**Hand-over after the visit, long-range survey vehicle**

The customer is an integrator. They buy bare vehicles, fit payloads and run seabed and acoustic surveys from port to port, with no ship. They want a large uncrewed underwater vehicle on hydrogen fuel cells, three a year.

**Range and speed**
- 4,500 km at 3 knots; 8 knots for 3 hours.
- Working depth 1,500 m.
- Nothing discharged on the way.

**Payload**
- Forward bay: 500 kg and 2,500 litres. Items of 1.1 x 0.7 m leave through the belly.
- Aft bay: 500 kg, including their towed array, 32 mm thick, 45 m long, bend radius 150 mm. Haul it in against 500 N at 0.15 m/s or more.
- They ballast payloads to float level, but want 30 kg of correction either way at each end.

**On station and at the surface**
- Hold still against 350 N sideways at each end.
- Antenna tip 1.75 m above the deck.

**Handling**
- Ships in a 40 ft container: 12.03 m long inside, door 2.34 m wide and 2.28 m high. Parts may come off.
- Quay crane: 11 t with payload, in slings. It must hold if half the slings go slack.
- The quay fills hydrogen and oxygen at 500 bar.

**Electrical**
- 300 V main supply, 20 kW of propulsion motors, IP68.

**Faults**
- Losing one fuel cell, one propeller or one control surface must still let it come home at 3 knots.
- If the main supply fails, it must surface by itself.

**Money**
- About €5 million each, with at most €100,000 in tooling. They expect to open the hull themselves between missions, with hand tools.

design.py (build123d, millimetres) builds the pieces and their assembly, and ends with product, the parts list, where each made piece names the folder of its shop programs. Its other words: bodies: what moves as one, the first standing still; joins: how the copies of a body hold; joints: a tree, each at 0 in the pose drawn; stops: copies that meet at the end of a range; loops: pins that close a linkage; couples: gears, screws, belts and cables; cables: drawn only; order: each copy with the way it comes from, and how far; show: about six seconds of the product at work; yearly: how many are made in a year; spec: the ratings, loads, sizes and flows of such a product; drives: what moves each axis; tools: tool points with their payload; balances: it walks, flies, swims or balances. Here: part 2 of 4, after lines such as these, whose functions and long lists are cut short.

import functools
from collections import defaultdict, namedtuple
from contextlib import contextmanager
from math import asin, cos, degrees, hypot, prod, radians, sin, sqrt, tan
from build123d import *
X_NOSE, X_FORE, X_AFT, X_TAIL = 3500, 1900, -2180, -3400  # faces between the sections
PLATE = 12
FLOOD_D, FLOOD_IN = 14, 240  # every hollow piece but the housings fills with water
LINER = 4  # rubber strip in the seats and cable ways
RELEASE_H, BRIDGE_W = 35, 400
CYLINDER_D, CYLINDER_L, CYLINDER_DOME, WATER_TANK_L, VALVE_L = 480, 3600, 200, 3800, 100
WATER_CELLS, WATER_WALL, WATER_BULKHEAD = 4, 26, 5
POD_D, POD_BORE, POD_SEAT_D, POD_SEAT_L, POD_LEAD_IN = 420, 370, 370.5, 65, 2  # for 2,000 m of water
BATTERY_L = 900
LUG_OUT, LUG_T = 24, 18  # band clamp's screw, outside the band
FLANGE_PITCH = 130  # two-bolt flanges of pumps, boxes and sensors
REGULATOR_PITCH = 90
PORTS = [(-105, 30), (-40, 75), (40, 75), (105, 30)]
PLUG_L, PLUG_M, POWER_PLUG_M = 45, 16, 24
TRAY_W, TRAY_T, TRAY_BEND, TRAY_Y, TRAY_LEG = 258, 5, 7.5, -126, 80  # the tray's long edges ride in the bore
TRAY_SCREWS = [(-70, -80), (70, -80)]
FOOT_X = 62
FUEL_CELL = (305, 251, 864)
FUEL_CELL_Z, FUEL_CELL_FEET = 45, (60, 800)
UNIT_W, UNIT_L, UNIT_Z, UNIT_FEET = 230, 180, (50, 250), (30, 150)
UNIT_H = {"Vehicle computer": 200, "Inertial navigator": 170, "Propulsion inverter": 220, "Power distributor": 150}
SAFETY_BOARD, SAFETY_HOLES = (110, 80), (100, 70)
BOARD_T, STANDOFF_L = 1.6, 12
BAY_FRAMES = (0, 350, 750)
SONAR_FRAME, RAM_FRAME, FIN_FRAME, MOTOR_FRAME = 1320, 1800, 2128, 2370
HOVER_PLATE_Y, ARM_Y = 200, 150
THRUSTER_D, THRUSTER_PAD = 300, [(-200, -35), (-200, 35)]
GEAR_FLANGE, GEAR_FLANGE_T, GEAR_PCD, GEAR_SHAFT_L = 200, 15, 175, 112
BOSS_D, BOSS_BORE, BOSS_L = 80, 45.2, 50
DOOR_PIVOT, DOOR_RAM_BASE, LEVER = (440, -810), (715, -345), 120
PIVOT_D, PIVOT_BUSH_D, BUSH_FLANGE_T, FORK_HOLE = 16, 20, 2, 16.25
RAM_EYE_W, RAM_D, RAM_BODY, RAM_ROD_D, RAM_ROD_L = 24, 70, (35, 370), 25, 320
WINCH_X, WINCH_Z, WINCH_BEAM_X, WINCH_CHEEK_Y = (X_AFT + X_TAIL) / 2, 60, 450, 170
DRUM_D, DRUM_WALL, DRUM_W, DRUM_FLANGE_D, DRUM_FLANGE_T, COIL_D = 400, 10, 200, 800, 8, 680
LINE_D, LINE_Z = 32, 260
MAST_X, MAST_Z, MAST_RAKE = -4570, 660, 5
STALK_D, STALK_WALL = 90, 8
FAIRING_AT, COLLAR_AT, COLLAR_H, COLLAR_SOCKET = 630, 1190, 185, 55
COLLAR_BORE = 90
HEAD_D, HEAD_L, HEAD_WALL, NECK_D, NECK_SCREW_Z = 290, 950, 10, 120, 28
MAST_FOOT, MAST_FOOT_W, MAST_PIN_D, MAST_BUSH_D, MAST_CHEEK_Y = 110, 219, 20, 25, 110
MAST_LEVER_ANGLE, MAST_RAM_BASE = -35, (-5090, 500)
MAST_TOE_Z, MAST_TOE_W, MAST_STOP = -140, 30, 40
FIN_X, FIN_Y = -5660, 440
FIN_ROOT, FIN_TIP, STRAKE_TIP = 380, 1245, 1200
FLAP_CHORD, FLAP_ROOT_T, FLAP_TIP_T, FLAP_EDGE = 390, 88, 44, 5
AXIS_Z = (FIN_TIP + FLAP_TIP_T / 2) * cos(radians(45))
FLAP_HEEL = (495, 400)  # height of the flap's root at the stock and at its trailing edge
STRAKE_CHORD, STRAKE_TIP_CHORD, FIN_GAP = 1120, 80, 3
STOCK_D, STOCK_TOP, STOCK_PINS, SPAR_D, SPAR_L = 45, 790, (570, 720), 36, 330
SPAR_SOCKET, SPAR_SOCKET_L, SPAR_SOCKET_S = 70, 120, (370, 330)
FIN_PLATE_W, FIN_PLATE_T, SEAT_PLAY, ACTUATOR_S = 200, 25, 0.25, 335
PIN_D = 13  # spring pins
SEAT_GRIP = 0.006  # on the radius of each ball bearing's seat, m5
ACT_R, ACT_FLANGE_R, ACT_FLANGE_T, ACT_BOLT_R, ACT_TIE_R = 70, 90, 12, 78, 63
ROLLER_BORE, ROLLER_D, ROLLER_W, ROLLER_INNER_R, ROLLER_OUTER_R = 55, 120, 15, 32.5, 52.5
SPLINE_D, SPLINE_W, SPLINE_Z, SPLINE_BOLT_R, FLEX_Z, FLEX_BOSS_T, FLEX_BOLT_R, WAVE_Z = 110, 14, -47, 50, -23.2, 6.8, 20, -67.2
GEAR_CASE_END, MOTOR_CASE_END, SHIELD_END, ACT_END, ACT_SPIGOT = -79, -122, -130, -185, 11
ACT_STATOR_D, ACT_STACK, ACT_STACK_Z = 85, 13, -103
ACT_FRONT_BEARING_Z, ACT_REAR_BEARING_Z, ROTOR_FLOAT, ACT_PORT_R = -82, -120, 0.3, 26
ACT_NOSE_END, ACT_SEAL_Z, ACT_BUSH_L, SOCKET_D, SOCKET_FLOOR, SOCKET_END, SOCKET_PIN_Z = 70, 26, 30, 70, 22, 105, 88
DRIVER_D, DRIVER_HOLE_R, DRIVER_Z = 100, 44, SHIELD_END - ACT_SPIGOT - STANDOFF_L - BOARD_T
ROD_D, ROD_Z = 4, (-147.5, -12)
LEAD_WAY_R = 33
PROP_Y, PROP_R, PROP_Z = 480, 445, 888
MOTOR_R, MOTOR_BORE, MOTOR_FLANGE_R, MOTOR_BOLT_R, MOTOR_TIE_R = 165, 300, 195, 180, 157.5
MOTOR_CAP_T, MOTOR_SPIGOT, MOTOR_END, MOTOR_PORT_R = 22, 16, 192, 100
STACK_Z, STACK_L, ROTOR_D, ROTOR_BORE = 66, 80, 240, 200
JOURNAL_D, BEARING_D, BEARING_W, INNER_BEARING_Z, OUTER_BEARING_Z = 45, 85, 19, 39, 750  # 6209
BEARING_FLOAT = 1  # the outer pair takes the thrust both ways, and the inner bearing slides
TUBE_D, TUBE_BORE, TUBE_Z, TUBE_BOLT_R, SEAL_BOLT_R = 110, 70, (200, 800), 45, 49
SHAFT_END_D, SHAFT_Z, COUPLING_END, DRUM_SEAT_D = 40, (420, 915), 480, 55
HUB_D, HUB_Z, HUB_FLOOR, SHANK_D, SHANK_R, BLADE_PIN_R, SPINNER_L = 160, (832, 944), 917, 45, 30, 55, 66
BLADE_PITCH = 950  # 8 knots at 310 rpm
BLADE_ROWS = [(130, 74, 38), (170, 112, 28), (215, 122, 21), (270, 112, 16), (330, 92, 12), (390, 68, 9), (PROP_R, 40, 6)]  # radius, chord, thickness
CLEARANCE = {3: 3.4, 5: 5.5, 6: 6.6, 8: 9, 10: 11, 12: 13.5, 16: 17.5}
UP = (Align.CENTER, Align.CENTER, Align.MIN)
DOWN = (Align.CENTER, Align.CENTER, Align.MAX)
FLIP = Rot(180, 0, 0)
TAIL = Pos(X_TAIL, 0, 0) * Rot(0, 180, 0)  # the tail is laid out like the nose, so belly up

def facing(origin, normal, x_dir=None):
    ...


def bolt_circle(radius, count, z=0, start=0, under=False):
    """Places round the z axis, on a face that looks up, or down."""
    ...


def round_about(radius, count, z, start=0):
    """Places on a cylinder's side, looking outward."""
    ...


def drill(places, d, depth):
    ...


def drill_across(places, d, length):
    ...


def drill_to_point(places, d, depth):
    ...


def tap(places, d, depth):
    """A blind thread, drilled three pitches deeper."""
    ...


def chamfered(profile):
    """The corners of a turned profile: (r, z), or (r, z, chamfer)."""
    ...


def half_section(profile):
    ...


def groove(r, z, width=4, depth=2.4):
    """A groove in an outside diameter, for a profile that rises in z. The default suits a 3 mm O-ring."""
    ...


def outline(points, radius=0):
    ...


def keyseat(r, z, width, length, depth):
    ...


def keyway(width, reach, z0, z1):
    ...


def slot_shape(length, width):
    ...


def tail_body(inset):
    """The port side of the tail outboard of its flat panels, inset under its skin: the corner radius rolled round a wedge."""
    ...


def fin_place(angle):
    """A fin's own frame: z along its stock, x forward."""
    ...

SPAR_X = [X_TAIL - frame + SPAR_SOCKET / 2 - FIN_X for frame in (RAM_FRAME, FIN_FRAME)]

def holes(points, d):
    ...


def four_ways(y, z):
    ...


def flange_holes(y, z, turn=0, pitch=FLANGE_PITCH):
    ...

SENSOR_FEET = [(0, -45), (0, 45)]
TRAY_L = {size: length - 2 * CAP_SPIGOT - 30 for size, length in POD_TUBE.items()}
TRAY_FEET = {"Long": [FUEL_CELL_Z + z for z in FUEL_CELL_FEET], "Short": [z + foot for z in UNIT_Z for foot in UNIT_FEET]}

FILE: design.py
def tray(size):
    low = TRAY_Y - TRAY_T
    with BuildPart() as sheet:
        with BuildSketch(Plane.YZ) as section:
            add(outline([(low, 0), (TRAY_Y + TRAY_LEG, 0), (TRAY_Y + TRAY_LEG, TRAY_T), (TRAY_Y, TRAY_T), (TRAY_Y, TRAY_L[size]), (low, TRAY_L[size])]))
            fillet(section.vertices().sort_by_distance((TRAY_Y, TRAY_T, 0))[0], TRAY_BEND)
            fillet(section.vertices().sort_by_distance((low, 0, 0))[0], TRAY_BEND + TRAY_T)
        extrude(amount=TRAY_W / 2, both=True)
        drill([Pos(*p, TRAY_T) for p in TRAY_SCREWS], CLEARANCE[8], TRAY_T)
        drill(tray_feet(TRAY_FEET[size]), CLEARANCE[8], TRAY_T)
    return sheet.part


def tray_feet(stations):
    return [facing((x, TRAY_Y - TRAY_T, z), (0, -1, 0)) for z in stations for x in (-FOOT_X, FOOT_X)]


def make_fuel_cell_tray():
    return tray("Long")


def make_electronics_tray():
    return tray("Short")


SAFETY_POSTS = four_ways(SAFETY_HOLES[0] / 2, SAFETY_HOLES[1] / 2)


def make_safety_board():
    with BuildPart() as board:
        Box(*SAFETY_BOARD, BOARD_T, align=UP)
        with Locations(*SAFETY_POSTS):
            Hole(1.6)
    return board.part


# ---------------------------------------------------------------- mast

MAST = Pos(MAST_X, 0, MAST_Z) * Rot(0, MAST_RAKE, 0)
MAST_EYE = (LEVER * cos(radians(MAST_LEVER_ANGLE)), LEVER * sin(radians(MAST_LEVER_ANGLE)))
MAST_TOE_X = MAST_EYE[0] + 25
MAST_CABLE_WAY = (-22, 20)
HEAD_AT = COLLAR_AT + COLLAR_H - COLLAR_SOCKET
MAST_FAIRING = [(STALK_D / 2 + 0.1, 0), (STALK_D / 2 + 5, 0), (86, 230), (104, 480), (106, COLLAR_AT - FAIRING_AT), (STALK_D / 2 + 0.1, COLLAR_AT - FAIRING_AT)]
MAST_COLLAR = [(STALK_D / 2 + 0.1, 0, 1), (138, 0, 3), (138, 22), (78, COLLAR_H - 50), (78, COLLAR_H, 2), (NECK_D / 2 + 0.5, COLLAR_H, 1), (NECK_D / 2 + 0.5, COLLAR_H - COLLAR_SOCKET),
               (12, COLLAR_H - COLLAR_SOCKET), (12, COLLAR_BORE), (STALK_D / 2 + 0.1, COLLAR_BORE)]
STALK_L = COLLAR_AT + COLLAR_BORE - MAST_FOOT / 2


def make_mast_stalk():
    with BuildPart() as stalk:
        Cylinder(STALK_D / 2, STALK_L, align=UP)
        Hole(STALK_D / 2 - STALK_WALL)
    return stalk.part


def make_mast_fairing():
    with BuildPart() as fairing:
        revolve(half_section(MAST_FAIRING), Axis.Z)
    return fairing.part


def neck_screws(r, z):
    return round_about(r, 3, z, 60)


def neck_drains(r, z):
    return round_about(r, 3, z)


def make_mast_collar():
    with BuildPart() as collar:
        revolve(half_section(MAST_COLLAR), Axis.Z)
        drill(neck_screws(78, COLLAR_H - COLLAR_SOCKET + NECK_SCREW_Z), CLEARANCE[5], 25)
        drill(neck_drains(78, COLLAR_H - COLLAR_SOCKET + NECK_SCREW_Z), FLOOD_D, 25)
    return collar.part


def head_body(inset):
    r, neck, shoulder = HEAD_D / 2 - inset, NECK_D / 2 - inset, COLLAR_SOCKET + 6
    with BuildPart() as body:
        with BuildSketch(Plane.XZ) as section:
            with Locations((0, shoulder + inset)):
                Rectangle(r, HEAD_L - 2 * inset, align=(Align.MIN, Align.MIN))
            with Locations((0, inset)):
                Rectangle(neck, shoulder, align=(Align.MIN, Align.MIN))
            for corner, radius in (((r, shoulder + HEAD_L - inset), r - 5), ((r, shoulder + inset), 75 - inset), ((neck, shoulder + inset), 6 + inset), ((neck, inset), 14 - inset)):
                fillet(section.vertices().sort_by_distance((*corner, 0))[0], radius)
        revolve(axis=Axis.Z)
    return body.part


def make_mast_head():
    with BuildPart() as head:
        add(head_body(0))
        add(head_body(HEAD_WALL), mode=Mode.SUBTRACT)
        drill([FLIP], 50, 2 * HEAD_WALL)
        drill(neck_screws(NECK_D / 2, NECK_SCREW_Z), 3.8, HEAD_WALL + 6)
        vents = [Pos(0, 0, COLLAR_SOCKET + 6 + HEAD_L), *round_about(HEAD_D / 2, 2, HEAD_L / 2)]
        drill(vents + neck_drains(NECK_D / 2, NECK_SCREW_Z), FLOOD_D, HEAD_WALL + 6)  # it floods and drains both raised and folded
    return head.part


def make_mast_foot():
    with BuildPart() as foot:
        Box(MAST_FOOT, MAST_FOOT_W - 2 * BUSH_FLANGE_T, MAST_FOOT)
        drill_across([facing((0, 0, 0), (0, 1, 0))], MAST_BUSH_D, MAST_FOOT_W)
        drill_across([Pos(*MAST_CABLE_WAY)], 11, MAST_FOOT)
    return foot.part


def make_mast_lever():
    x, z, low = MAST_TOE_X, MAST_EYE[1], -MAST_FOOT / 2
    with BuildPart() as lever:
        extrude(outline([(-10, low), (-low, low), (-low, -10), (x, z + 25), (x, MAST_TOE_Z), (x - MAST_TOE_W, MAST_TOE_Z), (-10, low - 15)]), PLATE)
        holes([MAST_EYE], FORK_HOLE)
    return lever.part


def make_mast_stop():
    """The levers' toes bear on it when the mast is up, so that drag and waves don't load the ram."""
    with BuildPart() as stop:
        Box(MAST_STOP, 2 * MAST_CHEEK_Y, MAST_STOP)
    return stop.part


def make_mast_cheek():
    fore, aft = X_TAIL - BAY_FRAMES[2] - PLATE, X_TAIL - RAM_FRAME
    eye = (MAST * Pos(MAST_EYE[0], 0, MAST_EYE[1])).position
    with BuildPart() as cheek:
        extrude(outline([(fore, 400), (fore, 530), (MAST_X + 80, MAST_Z + 55), (MAST_X - 80, MAST_Z + 55), (aft, 570), (aft, 400)]), PLATE)
        holes([(MAST_X, MAST_Z)], MAST_PIN_D)
        holes([(eye.X, eye.Z), MAST_RAM_BASE], 50)
        holes([(MAST_X - 250, 530)], 140)
    return cheek.part


def make_ram_bracket():
    (x, z), aft = MAST_RAM_BASE, X_TAIL - RAM_FRAME
    with BuildPart() as bracket:
        extrude(outline([(aft, z - 80), (x + 25, z - 25), (x + 25, z + 25), (aft, z + 60)]), PLATE)
        holes([MAST_RAM_BASE], FORK_HOLE)
    return bracket.part


MAST_PIN_END = MAST_CHEEK_Y + PLATE
MAST_PIN = [(0, -MAST_PIN_END - 6), (MAST_PIN_D / 2 - 0.02, -MAST_PIN_END - 6, 1), *groove(MAST_PIN_D / 2 - 0.02, -MAST_PIN_END - 0.85, 1.3, 0.48), (MAST_PIN_D / 2 - 0.02, MAST_PIN_END),
            (14, MAST_PIN_END), (14, MAST_PIN_END + 6, 1), (0, MAST_PIN_END + 6)]


def make_mast_pin():
    with BuildPart() as pin:
        revolve(half_section(MAST_PIN), Axis.Z)
    return pin.part


# ---------------------------------------------------------------- fins

def fin_thickness(s):
    return FLAP_ROOT_T + (FLAP_TIP_T - FLAP_ROOT_T) * (s - FIN_ROOT) / (FIN_TIP - FIN_ROOT)


def flap_section(s):
    """A round nose about the stock, and straight flanks to a blunt trailing edge."""
    r, edge = fin_thickness(s) / 2, FLAP_EDGE / 2
    lean = radians(6.1) * (r - edge) / (FLAP_ROOT_T / 2 - edge)
    nose = (-r * sin(lean), r * cos(lean), s)
    return Wire([Edge.make_three_point_arc(nose, (r, 0, s), (nose[0], -nose[1], s)),
                 *Wire.make_polygon([(nose[0], -nose[1], s), (-FLAP_CHORD, -edge, s), (-FLAP_CHORD, edge, s), nose], close=False).edges()])


def flap_body():
    return Solid.make_loft([flap_section(FIN_ROOT), flap_section(FIN_TIP)], ruled=True)


def make_flap():
    with BuildPart() as flap:
        add(flap_body())
        with BuildSketch(Plane.XZ):
            add(outline([(100, 0), (100, FLAP_HEEL[0]), (-40, FLAP_HEEL[0]), (-FLAP_CHORD, FLAP_HEEL[1]), (-FLAP_CHORD - 10, 0)]))
        extrude(amount=FLAP_ROOT_T, both=True, mode=Mode.SUBTRACT)
        drill_to_point([Pos(0, 0, FLAP_HEEL[0]) * FLIP], STOCK_D, STOCK_TOP - FLAP_HEEL[0] + 2)
        drill([facing((FLAP_ROOT_T / 2, 0, s), (1, 0, 0)) for s in STOCK_PINS], PIN_D, 150)
    return flap.part


def strake_section(s, chord):
    """Two arcs from the flap's gap to a narrow leading edge."""
    half, x = fin_thickness(s) / 2, fin_thickness(s) / 2 + FIN_GAP
    flank = [[(x, way * half, s), (x + chord / 2, way * (0.75 * half + 0.5), s), (x + chord, way * 2, s)] for way in (1, -1)]
    return Wire([Edge.make_three_point_arc(*flank[0]), Edge.make_line(flank[0][2], flank[1][2]), Edge.make_three_point_arc(*flank[1][::-1]), Edge.make_line(flank[1][0], flank[0][0])])


def strake_body():
    return Solid.make_loft([strake_section(FIN_ROOT, STRAKE_CHORD), strake_section(STRAKE_TIP, STRAKE_TIP_CHORD)], ruled=True)


def strake_seat(hand, inset=0):
    """The tail as a strake sees it; hand 1 is upper port and lower starboard."""
    return fin_place(-45 if hand > 0 else 225).inverse() * TAIL * tail_body(inset - FIN_GAP)


def strake(hand):
    with BuildPart() as fin:
        add(strake_body())
        add(strake_seat(hand), mode=Mode.SUBTRACT)
        for x, s in zip(SPAR_X, SPAR_SOCKET_S):
            drill_to_point([Pos(x, 0, s) * FLIP], SPAR_D, SPAR_L + 2)
    return fin.part


def make_left_hand_strake():
    return strake(1)


def make_right_hand_strake():
    return strake(-1)


STOCK_L = STOCK_TOP - ACTUATOR_S - SOCKET_FLOOR
FLAP_STOCK = [(0, 0), (STOCK_D / 2 - 0.03, 0, 1), (STOCK_D / 2 - 0.03, STOCK_L, 1), (0, STOCK_L)]
STRAKE_SPAR = [(0, 0), (SPAR_D / 2 - 0.15, 0, 1), (SPAR_D / 2 - 0.15, SPAR_L, 1), (0, SPAR_L)]  # its play and its glue line take up the sockets' spacing


def make_flap_stock():
    with BuildPart() as stock:
        revolve(half_section(FLAP_STOCK), Axis.Z)
        drill_across([facing((0, 0, SOCKET_PIN_Z - SOCKET_FLOOR), (0, 1, 0))], PIN_D, STOCK_D)
        drill_across([facing((0, 0, s - ACTUATOR_S - SOCKET_FLOOR), (1, 0, 0)) for s in STOCK_PINS], PIN_D, STOCK_D)
    return stock.part


def make_strake_spar():
    with BuildPart() as spar:
        revolve(half_section(STRAKE_SPAR), Axis.Z)
        drill_across([facing((0, 0, SPAR_SOCKET_L / 2), (0, 1, 0))], PIN_D, SPAR_D)
    return spar.part


def make_spar_socket():
    with BuildPart() as socket:
        Box(SPAR_SOCKET, SPAR_SOCKET, SPAR_SOCKET_L, align=UP)
        Hole(SPAR_D / 2)
        drill_across([facing((0, 0, SPAR_SOCKET_L / 2), (0, 1, 0))], PIN_D, SPAR_SOCKET)
    return socket.part


FIN_PLATE_X = (X_TAIL - MOTOR_FRAME - FIN_X, X_TAIL - FIN_FRAME - PLATE - FIN_X)


def make_actuator_plate():
    with BuildPart() as plate:
        with Locations((sum(FIN_PLATE_X) / 2, 0, 0)):
            Box(FIN_PLATE_X[1] - FIN_PLATE_X[0], FIN_PLATE_W, FIN_PLATE_T, align=DOWN)
        Hole(ACT_R + SEAT_PLAY)
        drill(bolt_circle(ACT_BOLT_R, 4, start=45), 10, FIN_PLATE_T)
    return plate.part


# ---------------------------------------------------------------- flap actuator

SPIGOT_PLAY = 0.02
ACT_BUSH_Z = ACT_SEAL_Z + 10  # the bush is shut in between the seal and a lip
SPLINE_R, ROLLER_R, STATOR_R = SPLINE_D / 2, ROLLER_D / 2, ACT_STATOR_D / 2
NOSE_SEAL_Z, GEAR_SEAL_Z, SHIELD_SEAL_Z, CAP_RING_Z = 6.5, GEAR_CASE_END + 6, MOTOR_CASE_END + 5.5, SHIELD_END - 5.5
GEAR_CASE = [(SPLINE_R, GEAR_CASE_END, 1), (ACT_R, GEAR_CASE_END, 0.5), (ACT_R, 0), (ACT_FLANGE_R, 0, 0.5), (ACT_FLANGE_R, ACT_FLANGE_T, 0.5), (ROLLER_R, ACT_FLANGE_T, 1),
             (ROLLER_R, -ROLLER_W), (46.5, -ROLLER_W), (46.5, -ROLLER_W - 2), (43, -ROLLER_W - 2), (43, SPLINE_Z), (SPLINE_R, SPLINE_Z)]
ACT_NOSE = [(45, 0.5, 1), (ROLLER_R - SPIGOT_PLAY, 0.5, 1), *groove(ROLLER_R - SPIGOT_PLAY, NOSE_SEAL_Z), (ROLLER_R - SPIGOT_PLAY, ACT_FLANGE_T), (ACT_FLANGE_R, ACT_FLANGE_T, 0.5),
            (ACT_FLANGE_R, 2 * ACT_FLANGE_T, 0.5), (58, 2 * ACT_FLANGE_T), (50, ACT_NOSE_END, 1), (36.5, ACT_NOSE_END, 0.5), (36.5, ACT_BUSH_Z + ACT_BUSH_L), (39, ACT_BUSH_Z + ACT_BUSH_L),
            (39, ACT_BUSH_Z, 0.5), (45, ACT_BUSH_Z)]
OUTPUT_SHAFT = [(0, FLEX_Z - 6), (12.99, FLEX_Z - 6, 0.5), (12.99, FLEX_Z), (ROLLER_BORE / 2 - 0.01, FLEX_Z, 0.5), (ROLLER_BORE / 2 - 0.01, 0), (38, 0, 0.5), (38, 18, 0.5), (SOCKET_D / 2, 18),
                (SOCKET_D / 2, SOCKET_END, 2), (STOCK_D / 2, SOCKET_END, 1), (STOCK_D / 2, SOCKET_FLOOR), (0, SOCKET_FLOOR)]
ACT_MOTOR_CASE = [(STATOR_R + 0.03, MOTOR_CASE_END, 1), (ACT_R, MOTOR_CASE_END, 0.5), (ACT_R, GEAR_CASE_END, 0.5), (SPLINE_R - SPIGOT_PLAY, GEAR_CASE_END), *groove(SPLINE_R - SPIGOT_PLAY, GEAR_SEAL_Z),
                  (SPLINE_R - SPIGOT_PLAY, GEAR_CASE_END + ACT_SPIGOT, 1), (15, GEAR_CASE_END + ACT_SPIGOT), (15, ACT_FRONT_BEARING_Z + 10), (17.5, ACT_FRONT_BEARING_Z + 10), (17.5, ACT_FRONT_BEARING_Z, 0.5),
                  (STATOR_R - 1.2, ACT_FRONT_BEARING_Z), (STATOR_R - 1.2, ACT_STACK_Z + ACT_STACK), (STATOR_R + 0.03, ACT_STACK_Z + ACT_STACK)]
END_SHIELD = [(13.5, SHIELD_END - ACT_SPIGOT), (SPLINE_R - SPIGOT_PLAY, SHIELD_END - ACT_SPIGOT, 1), *groove(SPLINE_R - SPIGOT_PLAY, CAP_RING_Z), (SPLINE_R - SPIGOT_PLAY, SHIELD_END), (ACT_R, SHIELD_END, 0.5),
              (ACT_R, MOTOR_CASE_END, 0.5), (STATOR_R, MOTOR_CASE_END), *groove(STATOR_R, SHIELD_SEAL_Z), (STATOR_R, ACT_REAR_BEARING_Z + 9, 1), (16, ACT_REAR_BEARING_Z + 9, 0.5), (16, ACT_REAR_BEARING_Z - ROTOR_FLOAT), (13.5, ACT_REAR_BEARING_Z - ROTOR_FLOAT)]
ACT_BACK_CAP = [(0, ACT_END), (ACT_R, ACT_END, 1), (ACT_R, SHIELD_END, 0.5), (SPLINE_R, SHIELD_END, 1), (SPLINE_R, ACT_END + 16), (0, ACT_END + 16)]
ROTOR_Z, WAVE_KEY_Z, WAVE_CLIP_Z = ACT_STACK_Z - 2, WAVE_Z + 10, SPLINE_Z + 0.55
ROTOR_SHAFT = [(2.75, ACT_REAR_BEARING_Z - 1), (7.5 + SEAT_GRIP, ACT_REAR_BEARING_Z - 1, 0.5), (7.5 + SEAT_GRIP, ACT_REAR_BEARING_Z + 9), (9.5, ACT_REAR_BEARING_Z + 9), (9.5, ROTOR_Z), (25.48, ROTOR_Z, 0.5), (25.48, ROTOR_Z + ACT_STACK + 4),
               (27, ROTOR_Z + ACT_STACK + 4), (27, ACT_FRONT_BEARING_Z - 3), (10.5, ACT_FRONT_BEARING_Z - 3), (10.5, ACT_FRONT_BEARING_Z), (8.5 + SEAT_GRIP, ACT_FRONT_BEARING_Z), (8.5 + SEAT_GRIP, WAVE_Z, 0.3), (6.99, WAVE_Z),
               *groove(6.99, WAVE_CLIP_Z, 1.1, 0.29), (6.99, SPLINE_Z + 4, 0.5), (2.75, SPLINE_Z + 4)]


def tie_screws(z):
    return bolt_circle(ACT_TIE_R, 4, z, under=True)


def actuator_ports():
    """For the cable, and for the oil."""
    return bolt_circle(ACT_PORT_R, 2, ACT_END, under=True)


def flange_holes_of_actuator(d_at_0):
    drill(bolt_circle(ACT_BOLT_R, 4, 2 * ACT_FLANGE_T, 45), CLEARANCE[10], 2 * ACT_FLANGE_T)
    drill(bolt_circle(ACT_BOLT_R, 4, 2 * ACT_FLANGE_T), d_at_0, 2 * ACT_FLANGE_T)


def make_gear_case():
    with BuildPart() as case:
        revolve(half_section(GEAR_CASE), Axis.Z)
        flange_holes_of_actuator(6)
        tap(bolt_circle(ROLLER_OUTER_R, 8, -ROLLER_W, 22.5), 5, 12)
        tap(bolt_circle(SPLINE_BOLT_R, 12, SPLINE_Z, under=True), 5, 13)
        tap(tie_screws(GEAR_CASE_END), 6, 16)
    return case.part


def make_actuator_nose():
    with BuildPart() as nose:
        revolve(half_section(ACT_NOSE), Axis.Z)
        flange_holes_of_actuator(CLEARANCE[6])
    return nose.part


def make_output_shaft():
    with BuildPart() as shaft:
        revolve(half_section(OUTPUT_SHAFT), Axis.Z)
        tap(bolt_circle(ROLLER_INNER_R, 8, under=True), 5, 12)
        tap(bolt_circle(FLEX_BOLT_R, 8, FLEX_Z, under=True), 8, 16)
        drill([Pos(0, 0, FLEX_Z - 6) * FLIP], ROD_D + 0.1, ROD_Z[1] - FLEX_Z + 6)
        drill_across([facing((0, 0, SOCKET_PIN_Z), (0, 1, 0))], PIN_D, SOCKET_D)
    return shaft.part


def make_actuator_motor_case():
    with BuildPart() as case:
        revolve(half_section(ACT_MOTOR_CASE), Axis.Z)
        drill(tie_screws(MOTOR_CASE_END), CLEARANCE[6], GEAR_CASE_END - MOTOR_CASE_END)
    return case.part


def make_end_shield():
    back = SHIELD_END - ACT_SPIGOT
    with BuildPart() as shield:
        revolve(half_section(END_SHIELD), Axis.Z)
        drill(tie_screws(SHIELD_END), CLEARANCE[6], MOTOR_CASE_END - SHIELD_END)
        tap(bolt_circle(DRIVER_HOLE_R, 3, back, 90, under=True), 3, 8)
        drill([Pos(0, -LEAD_WAY_R, back) * FLIP], 9, 40)
    return shield.part


def make_actuator_back_cap():
    with BuildPart() as cap:
        revolve(half_section(ACT_BACK_CAP), Axis.Z)
        drill(tie_screws(ACT_END), CLEARANCE[6], SHIELD_END - ACT_END)
        drill(actuator_ports(), PLUG_M, 16)
    return cap.part


def make_rotor_shaft():
    with BuildPart() as shaft:
        revolve(half_section(ROTOR_SHAFT), Axis.Z)
        keyseat(7, WAVE_KEY_Z, 5, 16, 3)
    return shaft.part


def make_encoder_rod():
    with BuildPart() as rod:
        Cylinder(ROD_D / 2, ROD_Z[1] - ROD_Z[0], align=UP)
    return rod.part


def make_driver_board():
    with BuildPart() as board:
        Cylinder(DRIVER_D / 2, BOARD_T, align=UP)
        drill(bolt_circle(DRIVER_HOLE_R, 3, BOARD_T, 90), 3.2, BOARD_T)
    return board.part


# ---------------------------------------------------------------- propulsion

BORE_R, JOURNAL_R, BEARING_R, END_R = MOTOR_BORE / 2, JOURNAL_D / 2 + SEAT_GRIP, BEARING_D / 2, SHAFT_END_D / 2
CAP_END, REAR_END = MOTOR_CAP_T + MOTOR_SPIGOT, MOTOR_END + MOTOR_CAP_T
FRONT_SEAL_Z, REAR_SEAL_Z, TUBE_SEAL_Z, END_SEAL_Z = MOTOR_CAP_T + 8, MOTOR_END - 8, TUBE_Z[0] + 7, TUBE_Z[1] - 6
RESOLVER_Z, SHAFT_SEAL_Z, PAIR_END = 19, TUBE_Z[1] + 6, OUTER_BEARING_Z + 2 * BEARING_W
DRUM_KEY_Z, HUB_KEY_Z, COUPLING_PIN_Z = STACK_Z + STACK_L / 2, (HUB_Z[0] + SHAFT_Z[1]) / 2, (SHAFT_Z[0] + COUPLING_END) / 2
MOTOR_FRONT_CAP = [(0, 0), (MOTOR_FLANGE_R, 0, 1), (MOTOR_FLANGE_R, MOTOR_CAP_T, 1), (BORE_R - 0.03, MOTOR_CAP_T), *groove(BORE_R - 0.03, FRONT_SEAL_Z), (BORE_R - 0.03, CAP_END, 1), (62, CAP_END),
                   (62, INNER_BEARING_Z + BEARING_W, 1), (BEARING_R, INNER_BEARING_Z + BEARING_W, 1), (BEARING_R, INNER_BEARING_Z - BEARING_FLOAT), (36.03, INNER_BEARING_Z - BEARING_FLOAT), (36.03, RESOLVER_Z), (30, RESOLVER_Z), (30, 14), (0, 14)]
MOTOR_HOUSING = [(BORE_R + 0.03, MOTOR_CAP_T, 1.5), (MOTOR_R, MOTOR_CAP_T, 0.5), (MOTOR_R, MOTOR_END, 0.5), (BORE_R + 0.03, MOTOR_END, 1.5), (BORE_R + 0.03, MOTOR_END - MOTOR_SPIGOT - 2),
                 (BORE_R - 3, MOTOR_END - MOTOR_SPIGOT - 2), (BORE_R - 3, STACK_Z + STACK_L), (BORE_R + 0.03, STACK_Z + STACK_L)]
MOTOR_REAR_CAP = [(TUBE_BORE / 2, MOTOR_END - MOTOR_SPIGOT), (BORE_R - 0.03, MOTOR_END - MOTOR_SPIGOT, 1), *groove(BORE_R - 0.03, REAR_SEAL_Z), (BORE_R - 0.03, MOTOR_END), (MOTOR_R, MOTOR_END, 0.5), (MOTOR_R, REAR_END, 0.5),
                  (TUBE_D / 2, REAR_END, 1), (TUBE_D / 2, TUBE_Z[0]), (TUBE_BORE / 2, TUBE_Z[0])]
STERN_TUBE = [(TUBE_BORE / 2, TUBE_Z[0]), (TUBE_D / 2 - 0.03, TUBE_Z[0], 1), *groove(TUBE_D / 2 - 0.03, TUBE_SEAL_Z), (TUBE_D / 2 - 0.03, REAR_END + 6), (TUBE_D / 2, REAR_END + 6), (TUBE_D / 2, TUBE_Z[1], 0.5),
              (BEARING_R, TUBE_Z[1], 1), (BEARING_R, OUTER_BEARING_Z), (TUBE_BORE / 2, OUTER_BEARING_Z)]
SEAL_CAP = [(36, PAIR_END), (BEARING_R - 0.03, PAIR_END, 1), *groove(BEARING_R - 0.03, END_SEAL_Z), (BEARING_R - 0.03, TUBE_Z[1]), (TUBE_D / 2, TUBE_Z[1], 0.5), (TUBE_D / 2, TUBE_Z[1] + 12, 0.5), (42, TUBE_Z[1] + 12),
            (42, HUB_Z[0] - 4, 1), (JOURNAL_R + 1, HUB_Z[0] - 4), (JOURNAL_R + 1, SHAFT_SEAL_Z + 16), (31, SHAFT_SEAL_Z + 16), (31, PAIR_END + 6, 1), (36, PAIR_END + 6)]
MOTOR_SHAFT = [(0, RESOLVER_Z - 1), (14.98, RESOLVER_Z - 1, 1), (14.98, INNER_BEARING_Z - 4), (JOURNAL_R, INNER_BEARING_Z - 4, 1), (JOURNAL_R, INNER_BEARING_Z + BEARING_W), (DRUM_SEAT_D / 2 - 0.01, INNER_BEARING_Z + BEARING_W, 0.5),
               *groove(DRUM_SEAT_D / 2 - 0.01, STACK_Z - 1.075, 2.15, 1.49), (DRUM_SEAT_D / 2 - 0.01, STACK_Z + STACK_L), (32.5, STACK_Z + STACK_L), (32.5, COUPLING_END, 1), (END_R, COUPLING_END, 1), (END_R, SHAFT_Z[0] - 2), (0, SHAFT_Z[0] - 2)]
ROTOR_DRUM = [(DRUM_SEAT_D / 2, STACK_Z, 0.5), (ROTOR_BORE / 2 - 0.03, STACK_Z, 1), (ROTOR_BORE / 2 - 0.03, STACK_Z + STACK_L, 1), (DRUM_SEAT_D / 2, STACK_Z + STACK_L, 1)]
PROPELLER_SHAFT = [(0, SHAFT_Z[0]), (END_R - 0.01, SHAFT_Z[0], 1), (END_R - 0.01, COUPLING_END), (27.5, COUPLING_END, 0.5), (27.5, OUTER_BEARING_Z, 0.5), (JOURNAL_R, OUTER_BEARING_Z),
                   *groove(JOURNAL_R, PAIR_END + 0.925, 1.85, 1.25), (JOURNAL_R, HUB_Z[0], 0.5), (END_R - 0.01, HUB_Z[0]), (END_R - 0.01, SHAFT_Z[1], 1), (0, SHAFT_Z[1])]
PROPELLER_HUB = [(END_R, HUB_Z[0], 0.5), (TUBE_D / 2, HUB_Z[0]), (HUB_D / 2, HUB_Z[0] + 28), (HUB_D / 2, HUB_Z[1] - 28), (70, HUB_Z[1]), (30, HUB_Z[1], 0.5), (30, HUB_FLOOR), (END_R, HUB_FLOOR)]
SPINNER_SCREW_R, SPINNER_SEAT = 45, 18


def motor_ties(z, under=False):
    return bolt_circle(MOTOR_TIE_R, 8, z, 22.5, under)


def motor_ports():
    return bolt_circle(MOTOR_PORT_R, 2, under=True)


def make_motor_front_cap():
    with BuildPart() as cap:
        revolve(half_section(MOTOR_FRONT_CAP), Axis.Z)
        drill(bolt_circle(MOTOR_BOLT_R, 6, MOTOR_CAP_T), CLEARANCE[10], MOTOR_CAP_T)
        drill(motor_ties(0, under=True), CLEARANCE[8], MOTOR_CAP_T)
        for port, thread in zip(motor_ports(), (POWER_PLUG_M, PLUG_M)):
            drill([port], thread, CAP_END)
    return cap.part


def make_motor_housing():
    with BuildPart() as housing:
        revolve(half_section(MOTOR_HOUSING), Axis.Z)
        tap(motor_ties(MOTOR_CAP_T, under=True) + motor_ties(MOTOR_END), 8, 16)
    return housing.part


def make_motor_rear_cap():
    with BuildPart() as cap:
        revolve(half_section(MOTOR_REAR_CAP), Axis.Z)
        drill(motor_ties(REAR_END), CLEARANCE[8], MOTOR_CAP_T)
        drill(bolt_circle(TUBE_BOLT_R, 6, TUBE_Z[0]), CLEARANCE[8], TUBE_Z[0] - MOTOR_END + MOTOR_SPIGOT)
    return cap.part


def make_stern_tube():
    with BuildPart() as tube:
        revolve(half_section(STERN_TUBE), Axis.Z)
        tap(bolt_circle(TUBE_BOLT_R, 6, TUBE_Z[0], under=True), 8, 19)
        tap(bolt_circle(SEAL_BOLT_R, 6, TUBE_Z[1]), 6, 15)
    return tube.part


def make_seal_cap():
    with BuildPart() as cap:
        revolve(half_section(SEAL_CAP), Axis.Z)
        drill(bolt_circle(SEAL_BOLT_R, 6, TUBE_Z[1] + 12), CLEARANCE[6], 12)
    return cap.part


def make_motor_shaft():
    with BuildPart() as shaft:
        revolve(half_section(MOTOR_SHAFT), Axis.Z)
        keyseat(DRUM_SEAT_D / 2, DRUM_KEY_Z, 16, 63, 6)
        drill_across([facing((0, 0, COUPLING_PIN_Z), (1, 0, 0))], PIN_D, 65)
    return shaft.part


def make_rotor_drum():
    with BuildPart() as drum:
        revolve(half_section(ROTOR_DRUM), Axis.Z)
        keyway(16, DRUM_SEAT_D / 2 + 4.3, STACK_Z, STACK_Z + STACK_L)
        drill(bolt_circle(68, 6, STACK_Z + STACK_L), 35, STACK_L)
    return drum.part


def make_propeller_shaft():
    with BuildPart() as shaft:
        revolve(half_section(PROPELLER_SHAFT), Axis.Z)
        keyseat(END_R, HUB_KEY_Z, 12, 63, 5)
        drill_across([facing((0, 0, COUPLING_PIN_Z), (1, 0, 0))], PIN_D, SHAFT_END_D)
        tap([Pos(0, 0, SHAFT_Z[1])], 12, 28)
    return shaft.part


def make_propeller_hub():
    with BuildPart() as hub:
        revolve(half_section(PROPELLER_HUB), Axis.Z)
        keyway(12, END_R + 3.3, HUB_Z[0], HUB_FLOOR)
        drill(round_about(HUB_D / 2, 2, PROP_Z), SHANK_D, HUB_D / 2 - SHANK_R)
        drill(bolt_circle(BLADE_PIN_R, 2, HUB_Z[1]), PIN_D, 95)
        tap(bolt_circle(SPINNER_SCREW_R, 2, HUB_Z[1], 90), 6, 14)
    return hub.part


SPINNER = [(0, HUB_Z[1] - 6), (29.9, HUB_Z[1] - 6, 0.5), (29.9, HUB_Z[1]), (70, HUB_Z[1]), (0, HUB_Z[1] + SPINNER_L, 86)]  # the last run is an arc of that radius


def make_spinner():
    tip, radius = SPINNER[-1][:2], SPINNER[-1][2]
    with BuildPart() as spinner:
        with BuildSketch(Plane.XZ):
            with BuildLine():
                Polyline(tip, *chamfered(SPINNER[:-1]))
                RadiusArc(SPINNER[-2], tip, -radius)
            make_face()
        revolve(axis=Axis.Z)
        seats = bolt_circle(SPINNER_SCREW_R, 2, HUB_Z[1] + SPINNER_L, 90)
        drill(seats, CLEARANCE[6], SPINNER_L)
        drill(seats, 11, SPINNER_L - SPINNER_SEAT)
    return spinner.part


def blade_angle(r):
    return degrees(asin(BLADE_PITCH / hypot(BLADE_PITCH, radians(360) * r)))


BLADE_SETTING = 38  # the blade is drawn flat, and set in the hub at this angle


def blade_body():
    root = HUB_D / 2 + 5
    with BuildPart() as body:
        with Locations((0, 0, SHANK_R)):
            Cylinder(SHANK_D / 2 - 0.1, root - SHANK_R, align=UP)
        for r, chord, thick in [(root, SHANK_D - 0.2, SHANK_D - 0.2), (root + 15, SHANK_D + 3, SHANK_D - 1), *BLADE_ROWS]:
            with BuildSketch(Plane.XY.offset(r)):
                Ellipse(chord / 2, thick / 2, rotation=blade_angle(max(r, BLADE_ROWS[0][0])) - BLADE_SETTING)
        loft()
    return body.part

def make_right_hand_blade():
    with BuildPart() as blade:
        add(blade_body())
        drill_across([Pos(0, 0, BLADE_PIN_R) * Rot(0, 0, -BLADE_SETTING) * Rot(-90, 0, 0)], PIN_D, SHANK_D)
    return blade.part


def make_left_hand_blade():
    with BuildPart() as blade:
        mirror(make_right_hand_blade(), about=Plane.XZ)
    return blade.part


END_WASHER_T = 4


def make_shaft_end_washer():
    with BuildPart() as washer:
        Cylinder(28, END_WASHER_T, align=UP)
        Hole(CLEARANCE[12] / 2)
    return washer.part


# ---------------------------------------------------------------- standard parts

CAP_HEADS = {3: (5.5, 2.5), 5: (8.5, 4), 6: (10, 5), 8: (13, 6), 10: (16, 8), 12: (18, 10)}  # diameter, key
LOCK_NUTS = {12: (18, 10.8, 14.4), 16: (24, 14.8, 19.6)}  # across flats, height of the hexagon, and in all
WASHER_T, SHOULDER_THREAD, ANTENNA_STUD = 2.5, 18, 35


def turned(profile):
    with BuildPart() as part:
        revolve(half_section(profile), Axis.Z)
    return part.part


def ring(bore, outside, width):
    return turned([(bore / 2, 0), (outside / 2, 0), (outside / 2, width), (bore / 2, width)])


def hexagon(flats, z, amount, mode=Mode.ADD):
    with BuildSketch(Plane.XY.offset(z)) as section:
        RegularPolygon(flats / 2, 6, major_radius=False)
    extrude(section.sketch, amount, mode=mode)


def socket_screw(profile, key):
    with BuildPart() as screw:
        revolve(half_section(profile), Axis.Z)
        hexagon(key, profile[-1][1], -0.7 * key, Mode.SUBTRACT)
    return screw.part


def cap_screw(d, length):
    head, key = CAP_HEADS[d]
    return socket_screw([(0, -length), (d / 2, -length, 0.6), (d / 2, 0), (head / 2, 0), (head / 2, d, d / 12), (0, d)], key)


def countersunk_screw(length):
    return socket_screw([(0, -length), (4, -length, 0.8), (4, -4.96), (8.96, 0), (0, 0)], 5)


def shoulder_screw(length):
    return socket_screw([(0, -SHOULDER_THREAD), (6, -SHOULDER_THREAD, 0.8), (6, 0), (7.98, 0), (7.98, length), (12, length), (12, length + 10, 1), (0, length + 10)], 8)


def hex_bolt(length):
    with BuildPart() as bolt:
        revolve(half_section([(0, -length), (8, -length, 0.6), (8, 0), (0, 0)]), Axis.Z)
        hexagon(24, 0, 10)
    return bolt.part


def lock_nut(d):
    flats, body, high = LOCK_NUTS[d]
    with BuildPart() as nut:
        hexagon(flats, 0, body)
        revolve(half_section([(0, body), (0.47 * flats, body), (0.47 * flats, high, 0.07 * flats), (0, high)]), Axis.Z)
        Hole(d / 2)
    return nut.part


def make_tapping_screw():
    return turned([(0, -32), (0.5, -32), (2.4, -28.2), (2.4, 0), (4.55, 0), (4.55, 4, 1.5), (0, 4)])


def make_standoff():
    with BuildPart() as standoff:
        hexagon(5.5, 0, STANDOFF_L)
        Cylinder(1.5, 6, align=DOWN)
        drill([Pos(0, 0, STANDOFF_L)], 3, 6)
    return standoff.part


def spring_pin(length):
    with BuildPart() as pin:
        revolve(half_section([(4, -length / 2), (PIN_D / 2, -length / 2, 1.2), (PIN_D / 2, length / 2, 1.2), (4, length / 2)]), Axis.Z)
        keyway(1.2, PIN_D, -length / 2, length / 2)
    return pin.part


# DIN 471, by shaft: groove, thickness, width, height and width of the lugs, plier holes, gap
CIRCLIPS = {14: (13.4, 1, 2.1, 3.5, 3.4, 1.7, 3.3), 20: (19, 1.2, 2.6, 4, 4, 2, 3.6), 45: (42.5, 1.75, 4.7, 6.7, 5, 2.5, 5.6), 55: (52, 2, 5.4, 7.2, 5, 2.5, 6.3)}


def circlip(shaft):
    seat, thick, wide, lug, lug_w, hole, gap = CIRCLIPS[shaft]
    r, eye = seat / 2, (gap + lug_w) / 2
    with BuildPart() as clip:
        with BuildSketch() as flat:
            with Locations((0, 0.2 * wide)):
                Circle(r + 0.8 * wide)
            with Locations((-eye, -0.6 * r), (eye, -0.6 * r)):
                Rectangle(lug_w, r + lug, align=(Align.CENTER, Align.MAX))
            Circle(r + lug, mode=Mode.INTERSECT)
            Circle(r, mode=Mode.SUBTRACT)
            Rectangle(gap, r + 2 * lug, align=(Align.CENTER, Align.MAX), mode=Mode.SUBTRACT)
            fillet(flat.vertices(), 0.15 * wide)
            with Locations(*((x, -sqrt((r + lug - hole) ** 2 - eye**2)) for x in (-eye, eye))):
                Circle(hole / 2, mode=Mode.SUBTRACT)
        extrude(amount=thick)
    return clip.part


def parallel_key(width, high, length):
    with BuildPart() as key:
        extrude(slot_shape(length, width), high)
    return key.part


def o_ring(bore, cord):
    with BuildPart() as seal:
        Torus((bore + cord) / 2, cord / 2)
    return seal.part


def shaft_seal(shaft, outside, width):
    r, rim = shaft / 2, outside / 2
    return turned([(r, 0.5), (r + 2, 0), (r + 3, width - 2), (rim - 2, width - 2), (rim - 2, 0), (rim, 0), (rim, width, 0.5), (r + 1, width)])


def flanged_bush(shaft, outside, length):
    r, rim = shaft / 2 + 0.05, outside / 2
    return turned([(r, -length), (rim, -length, 0.5), (rim, 0), (rim + 4, 0), (rim + 4, BUSH_FLANGE_T), (r, BUSH_FLANGE_T)])


BALL_BEARINGS = {"6002": (15, 20.4, 32, 9), "6003": (17, 22.8, 35, 10), "6209": (JOURNAL_D, 58, BEARING_D, BEARING_W)}  # bore, inner ring, outside, width


def inner_ring(number):
    bore, shoulder, _, width = BALL_BEARINGS[number]
    r, ball = shoulder / 2, width / 4
    return turned([(bore / 2, 0), (r, 0), (r, ball), (r + ball, 2 * ball), (r, 3 * ball), (r, width), (bore / 2, width)])


def outer_ring(number):
    _, shoulder, outside, width = BALL_BEARINGS[number]
    r, ball = shoulder / 2 + 0.1, width / 4
    return turned([(r + 0.2, 0), (outside / 2, 0, 0.3), (outside / 2, width, 0.3), (r + 0.2, width), (r, 3 * ball), (r + ball, 2 * ball), (r, ball)])


# ---------------------------------------------------------------- bought drive parts

ROLLER_TRACK, ROLLER_V, ROLLER_SINK = 42.5, 4.2, 5.4
SPLINE_PITCH_R = 40.64


def make_roller_outer_ring():
    r, mid = ROLLER_TRACK + 0.25, -ROLLER_W / 2
    with BuildPart() as race:
        revolve(half_section([(r, -ROLLER_W), (ROLLER_R, -ROLLER_W, 0.7), (ROLLER_R, 0, 0.7), (r, 0), (r, mid + ROLLER_V), (r + ROLLER_V, mid), (r, mid - ROLLER_V)]), Axis.Z)
        with Locations(*bolt_circle(ROLLER_OUTER_R, 8, 0, 22.5)):
            CounterBoreHole(CLEARANCE[5] / 2, 4.75, ROLLER_SINK)
    return race.part


def make_roller_inner_ring():
    r, mid = ROLLER_TRACK - 0.25, -ROLLER_W / 2
    with BuildPart() as race:
        revolve(half_section([(ROLLER_BORE / 2, -ROLLER_W, 0.7), (r, -ROLLER_W), (r, mid - ROLLER_V), (ROLLER_TRACK + ROLLER_V, mid), (r, mid + ROLLER_V), (r, 0), (ROLLER_BORE / 2, 0, 0.7)]), Axis.Z)
        drill(bolt_circle(ROLLER_INNER_R, 8), CLEARANCE[5], ROLLER_W)
    return race.part


def make_circular_spline():
    with BuildPart() as spline:
        revolve(half_section([(SPLINE_PITCH_R + 0.1, SPLINE_Z - SPLINE_W), (SPLINE_R, SPLINE_Z - SPLINE_W, 1), (SPLINE_R, SPLINE_Z, 1), (SPLINE_PITCH_R + 0.1, SPLINE_Z)]), Axis.Z)
        drill(bolt_circle(SPLINE_BOLT_R, 12, SPLINE_Z), CLEARANCE[5], SPLINE_W)
    return spline.part


def make_flexspline():
    r, lip, boss = SPLINE_PITCH_R - 0.3, SPLINE_Z - SPLINE_W, FLEX_Z - FLEX_BOSS_T
    with BuildPart() as cup:
        revolve(half_section([(13, FLEX_Z), (26, FLEX_Z), (26, FLEX_Z - 0.5), (r - 0.5, FLEX_Z - 0.5, 3.4), (r - 0.5, SPLINE_Z + 1), (r, SPLINE_Z), (r, lip), (r - 1.5, lip),
                              (r - 1.5, FLEX_Z - 1.5, 3), (26, FLEX_Z - 1.5), (26, boss), (13, boss)]), Axis.Z)
        drill(bolt_circle(FLEX_BOLT_R, 8, FLEX_Z), CLEARANCE[8], FLEX_BOSS_T)
    return cup.part


def make_wave_generator():
    low = SPLINE_Z - SPLINE_W + 0.3
    with BuildPart() as plug:
        revolve(half_section([(7, WAVE_Z), (15.7, WAVE_Z), (15.7, low), (38.6, low), (38.6, SPLINE_Z), (7, SPLINE_Z)]), Axis.Z)
        keyway(5, 9.3, WAVE_Z, SPLINE_Z)
    return plug.part


def stator(bore, outside, stack, coils, overhang):
    """Laminations with their end windings, which lie between the radii of coils."""
    low, high = coils
    return turned([(bore / 2, 0), (low, 0), (low, -overhang, overhang / 4), (high, -overhang, overhang / 4), (high, 0), (outside / 2, 0), (outside / 2, stack), (high, stack),
                   (high, stack + overhang, overhang / 4), (low, stack + overhang, overhang / 4), (low, stack), (bore / 2, stack)])


ACT_COILS, MAIN_COILS = ((32.8, 40.3), 5.5), ((124, 144), 22)
RESOLVER_W = 16
GEAR_MOTOR_L, SLIP_RING_L, GLAND_L = 300, 150, 25
GEAR_PIN_Z = {"hover": HOVER_PLATE_Y + PLATE - ARM_Y + BOSS_L / 2, "winch": WINCH_CHEEK_Y + PLATE - DRUM_W / 2 - DRUM_FLANGE_T - BOSS_L / 2}


def gland(*places, length=GLAND_L, d=16):
    """The moulded end of a unit's own lead."""
    with Locations(*places):
        Cone(d / 2 + 3, d / 2, length, align=UP)


def gear_case(length):
    with BuildPart() as case:
        revolve(half_section([(STOCK_D / 2 + 0.1, 0), (GEAR_FLANGE / 2, 0), (GEAR_FLANGE / 2, GEAR_FLANGE_T), (70, GEAR_FLANGE_T), (70, 0.55 * length), (55, 0.55 * length + 10),
                              (55, length, 6), (0, length), (0, 61), (STOCK_D / 2 + 0.1, 61)]), Axis.Z)
        drill(bolt_circle(GEAR_PCD / 2, 4, GEAR_FLANGE_T), CLEARANCE[10], GEAR_FLANGE_T)
        gland(Pos(0, 0, length))
    return case.part


def gear_output(use):
    with BuildPart() as shaft:
        revolve(half_section([(0, -GEAR_SHAFT_L), (STOCK_D / 2 - 0.02, -GEAR_SHAFT_L, 1.5), (STOCK_D / 2 - 0.02, 60), (0, 60)]), Axis.Z)
        drill_across([facing((0, 0, -GEAR_PIN_Z[use]), (1, 0, 0))], PIN_D, STOCK_D)
    return shaft.part


RAM_GLAND = facing((RAM_D / 2 - 2, 0, 85), (1, 0, 0))


def ram_eye():
    with Locations(Rot(90, 0, 0)):
        Cylinder(20, RAM_EYE_W)
        Cylinder(PIVOT_D / 2 + 0.03, RAM_EYE_W, mode=Mode.SUBTRACT)


def make_ram_case():
    start, end = RAM_BODY
    with BuildPart() as case:
        revolve(half_section([(0, 12), (11, 12), (11, start), (RAM_D / 2, start, 5), (RAM_D / 2, 190), (26, 200), (26, end, 3), (RAM_ROD_D / 2 + 0.1, end), (RAM_ROD_D / 2 + 0.1, 100), (0, 100)]), Axis.Z)
        ram_eye()
        gland(RAM_GLAND, length=12)
    return case.part


def make_ram_rod():
    with BuildPart() as rod:
        revolve(half_section([(0, -RAM_ROD_L), (RAM_ROD_D / 2, -RAM_ROD_L), (RAM_ROD_D / 2, -50), (10, -45), (10, -12), (0, -12)]), Axis.Z)
        ram_eye()
    return rod.part


THRUSTER_SCREWS = [Pos(x, -z, ARM_Y) for x, z in THRUSTER_PAD]
THRUSTER_GLAND = facing((-225, 0, 60), (-1, 0, 0))


def make_thruster_body():
    r = THRUSTER_D / 2
    with BuildPart() as body:
        revolve(half_section([(r - 15, -60), (r - 6, -100), (r, -100), (r, 100), (r - 6, 100), (r - 15, 60)]), Axis.Z)
        revolve(half_section([(10.1, 0), (51, 0), (51, 150, 25), (0, 150), (0, 31), (10.1, 31)]), Axis.Z)
        with Locations(*bolt_circle(95, 3, 40, 60)):
            Box(96, 8, 50)
        with Locations((-225, 0, 20)):
            Box(85, 110, ARM_Y - 20, align=(Align.MIN, Align.CENTER, Align.MIN))
        drill(THRUSTER_SCREWS, 10, 20)
        gland(THRUSTER_GLAND)
    return body.part


def make_thruster_propeller():
    with BuildPart() as propeller:
        revolve(half_section([(0, -80), (45, -80, 25), (45, -1), (10, -1), (10, 30), (0, 30)]), Axis.Z)
        with Locations(*(place * Rot(30, 0, 0) for place in bolt_circle(78, 4, -30))):
            Box(100, 70, 5)
    return propeller.part


# ---------------------------------------------------------------- bought units

FLANGE_T, LOG_H, BOX_H, COMPENSATOR_L, SWITCH_L = 8, 157, 90, 220, 70
PUMP_MOTOR_L, PUMP_L, REGULATOR_D, REGULATOR_L = 200, 120, 60, 130
BOX_GLANDS = [Pos(x, y, BOX_H) for x in (-25, 25) for y in range(-80, 81, 32)]
REAR_GLAND = FLIP
REGULATOR_GLANDS = bolt_circle(13, 2, REGULATOR_L)
COMPENSATOR_GLANDS = [Pos(x, 0, COMPENSATOR_L) for x in (-28, 0, 28)]
SENSOR_SCREWS = [Pos(*p) for p in SENSOR_FEET]
MAGNET_GLAND = facing((-68, 0, -RELEASE_H / 2), (-1, 0, 0))


def flange_screws(pitch=FLANGE_PITCH):
    return [Pos(*p, FLANGE_T) for p in flange_holes(0, 0, pitch=pitch)]


def two_bolt_flange(width, pitch=FLANGE_PITCH):
    extrude(slot_shape(pitch + 30, width), FLANGE_T)
    drill(flange_screws(pitch), CLEARANCE[8], FLANGE_T)


def canister(d, length, leads=(), pitch=FLANGE_PITCH, socket=0):
    """A round unit on a two-bolt flange; socket: the depth of a bore for a 20 mm shaft."""
    with BuildPart() as unit:
        two_bolt_flange(d, pitch)
        revolve(half_section([(0, 0), (d / 2 - 1, 0), (d / 2 - 1, length, d / 12), (0, length)]), Axis.Z)
        gland(*(leads or [Pos(0, 0, length)]))
        if socket:
            drill([FLIP], 20.2, socket)
    return unit.part


def make_pump_motor_shaft():
    return turned([(0, -PLATE - 30), (10, -PLATE - 30, 1), (10, 60), (0, 60)])


def make_junction_box():
    with BuildPart() as box:
        two_bolt_flange(60)
        with BuildSketch():
            RectangleRounded(100, 200, 12)
        extrude(amount=BOX_H)
        gland(*BOX_GLANDS, REAR_GLAND, d=20)
    return box.part


def make_sonar():
    with BuildPart() as sonar:
        two_bolt_flange(60)
        with BuildSketch(Plane.YZ):
            with BuildLine():
                Polyline((-150, 80), (-150, 0), (150, 0), (150, 80))
                ThreePointArc((150, 80), (0, 150), (-150, 80))
            make_face()
        extrude(amount=50, both=True)
        gland(REAR_GLAND)
    return sonar.part


def make_anode():
    with BuildPart() as anode:
        two_bolt_flange(40, REGULATOR_PITCH)
        with BuildSketch():
            RectangleRounded(60, 120, 10)
        extrude(amount=60, taper=5)
    return anode.part


def hung_sensor(d, high, lead):
    with BuildPart() as sensor:
        revolve(half_section([(0, -high), (d / 2, -high, 2), (d / 2, 0), (0, 0)]), Axis.Z)
        drill(SENSOR_SCREWS, 8, 16)
        gland(lead)
    return sensor.part


def vessel(d, length, dome, valve=True):
    """Along z from its valve's end."""
    with BuildPart() as tank:
        Cylinder(d / 2, length, align=UP)
        fillet(tank.edges().filter_by(GeomType.CIRCLE), dome)
        with Locations(FLIP if valve else Pos(0, 0, length)):
            Cylinder(30, VALVE_L if valve else GLAND_L, align=UP)
    return tank.part


def make_water_tank():
    """Bulkheads keep the water from running to the low end when the vehicle pitches."""
    bore, length = CYLINDER_D - 2 * WATER_WALL, WATER_TANK_L - 2 * WATER_WALL
    with BuildPart() as cells:
        Cylinder(bore / 2, length)
        fillet(cells.edges().filter_by(GeomType.CIRCLE), CYLINDER_DOME - WATER_WALL)
        with Locations(*((0, 0, length * (k / WATER_CELLS - 0.5)) for k in range(1, WATER_CELLS))):
            Cylinder(CYLINDER_D / 2, WATER_BULKHEAD, mode=Mode.SUBTRACT)
    with BuildPart() as tank:
        add(vessel(CYLINDER_D, WATER_TANK_L, CYLINDER_DOME))
        add(Pos(0, 0, WATER_TANK_L / 2) * cells.part, mode=Mode.SUBTRACT)
    return tank.part


def port_places(z):
    return [Pos(*port, z) * FLIP for port in PORTS]


def make_battery():
    with BuildPart() as pack:
        revolve(half_section([(0, 0), (POD_D / 2, 0, 8), (POD_D / 2, BATTERY_L, 8), (0, BATTERY_L)]), Axis.Z)
        gland(*port_places(0), d=20)
    return pack.part


def unit_feet(stations):
    return [facing((x, TRAY_Y, z), (0, -1, 0)) for z in stations for x in (-FOOT_X, FOOT_X)]


def make_fuel_cell():
    wide, high, long = FUEL_CELL
    with BuildPart() as unit:
        for z in (0, long - 10):  # end frames
            with BuildSketch(Plane.XY.offset(z)):
                with Locations((0, TRAY_Y + high / 2)):
                    RectangleRounded(wide, high, 40)
            extrude(amount=10)
        for size, z in (((UNIT_W, 25, long), 0), ((250, 120, 200), 20), ((220, 225, 24), 470), ((190, 205, 300), 494), ((220, 225, 24), 794)):  # bed, controller, stack
            with Locations((0, TRAY_Y, z)):
                Box(*size, align=(Align.CENTER, Align.MIN, Align.MIN))
        with Locations(*(facing((x, TRAY_Y, 340), (0, 1, 0)) for x in (-60, 60))):  # water separators
            Cylinder(50, 210, align=UP)
        drill(unit_feet(FUEL_CELL_FEET), 8, 18)
    return unit.part


BOARD_SEAT = facing((0, TRAY_Y + UNIT_H["Power distributor"], UNIT_L / 2), (0, 1, 0), (1, 0, 0))
BOARD_FEET = [BOARD_SEAT * Pos(*p) for p in SAFETY_POSTS]


def rack_unit(name):
    with BuildPart() as unit:
        with Locations((0, TRAY_Y, 0)):
            Box(UNIT_W, UNIT_H[name], UNIT_L, align=(Align.CENTER, Align.MIN, Align.MIN))
        fillet(unit.edges().filter_by(Axis.Z), 6)
        drill(unit_feet(UNIT_FEET), 8, 18)
        if name == "Power distributor":
            drill(BOARD_FEET, 3, 8)
    return unit.part


def bulkhead_fitting(thread, d):
    """Its stud is one diameter long; an O-ring of its own seals under the hexagon."""
    with BuildPart() as fitting:
        revolve(half_section([(0, -thread), (thread / 2, -thread, 0.8), (thread / 2, 0), (d / 2, 0), (d / 2, PLUG_L, 2), (0, PLUG_L)]), Axis.Z)
        hexagon(1.5 * thread, 0, 10)
    return fitting.part


def band_clamp(d):
    with BuildPart() as clamp:
        add(ring(d, d + 4, 40))
        with Locations((d / 2 + 1, 0, 0)):
            Box(LUG_OUT + 12, 40, LUG_T, align=(Align.MIN, Align.CENTER, Align.MIN))
        with Locations(Rot(0, 0, 12) * facing((d / 2 + 8, 0, 20), (0, 1, 0))):  # T-bolt
            Cylinder(7, 50)
        drill([Pos(d / 2 + LUG_OUT, 0, LUG_T)], CLEARANCE[12], LUG_T)
    return clamp.part


def liner(hole):
    return ring(hole - 2 * LINER, hole - 0.1, PLATE)


def foam_block(size):
    with BuildPart() as block:
        Box(*size)
    return block.part


def make_towed_array():
    """Its turns as one ring, and its inner end, which passes through the barrel."""
    with BuildPart() as coil:
        Cylinder(COIL_D / 2, DRUM_W)
        Hole(DRUM_D / 2)
        with Locations(*round_about(DRUM_D / 2, 1, 0)):
            Cylinder(LINE_D / 2, 100)
    return coil.part


def make_antenna():
    return turned([(0, -ANTENNA_STUD), (12, -ANTENNA_STUD, 1.5), (12, 0), (22, 0), (22, HEAD_L - 80, 8), (0, HEAD_L - 80)])


# ---------------------------------------------------------------- laying out: places, joins and the order of assembly

LIFT = Pos(0, 0, AXIS_Z)
X, Y, Z = Vector(1, 0, 0), Vector(0, 1, 0), Vector(0, 0, 1)
SIDES = {"port": 1, "starboard": -1}
PLACES, BODIES = defaultdict(list), defaultdict(list, hull=[])
JOINS, JOINTS, LOOPS, COUPLES, DRIVES, CABLES, ORDER = [], [], [], [], [], [], []
BENCHES = [ORDER]


def numbers(vector):
    return [round(v, 5) + 0.0 for v in vector]


def at(place, x=0, y=0, z=0):
    return (place * Pos(x, y, z)).position


def toward(place, way=Z):
    return at(place, *way) - at(place)


def lifted(point):
    return numbers(Vector(point) + Z * AXIS_Z)


def copy(name, place, body="hull", **joins):
    PLACES[name].append(LIFT * place)
    label = f"{name}-{len(PLACES[name])}"
    BODIES[body].append(label)
    for kind, others in joins.items():
        JOINS.extend([label, other, kind] for other in ([others] if isinstance(others, str) else others))
    return label


def step(labels, way, travel, *then):
    """then: more moves, further out, for what has no straight way in."""
    move = {"path": [numbers(v) for v in (way.normalized() * travel, *then) if v.length]} if then else {"from": numbers(way.normalized()), "travel": travel}
    BENCHES[-1].append({"put": list(labels), **move})
    return labels


def put(name, place, way=Z, travel=100, body="hull", then=(), **joins):
    """One copy, which comes from way in its own frame."""
    return step([copy(name, place, body, **joins)], toward(place, way), travel, *then)[0]


def put_all(name, places, way=Z, travel=60, body="hull", **joins):
    ways = defaultdict(list)
    for place in places:
        ways[tuple(numbers(toward(place, way)))].append(copy(name, place, body, **joins))
    return [label for way, labels in ways.items() for label in step(labels, Vector(way), travel)]
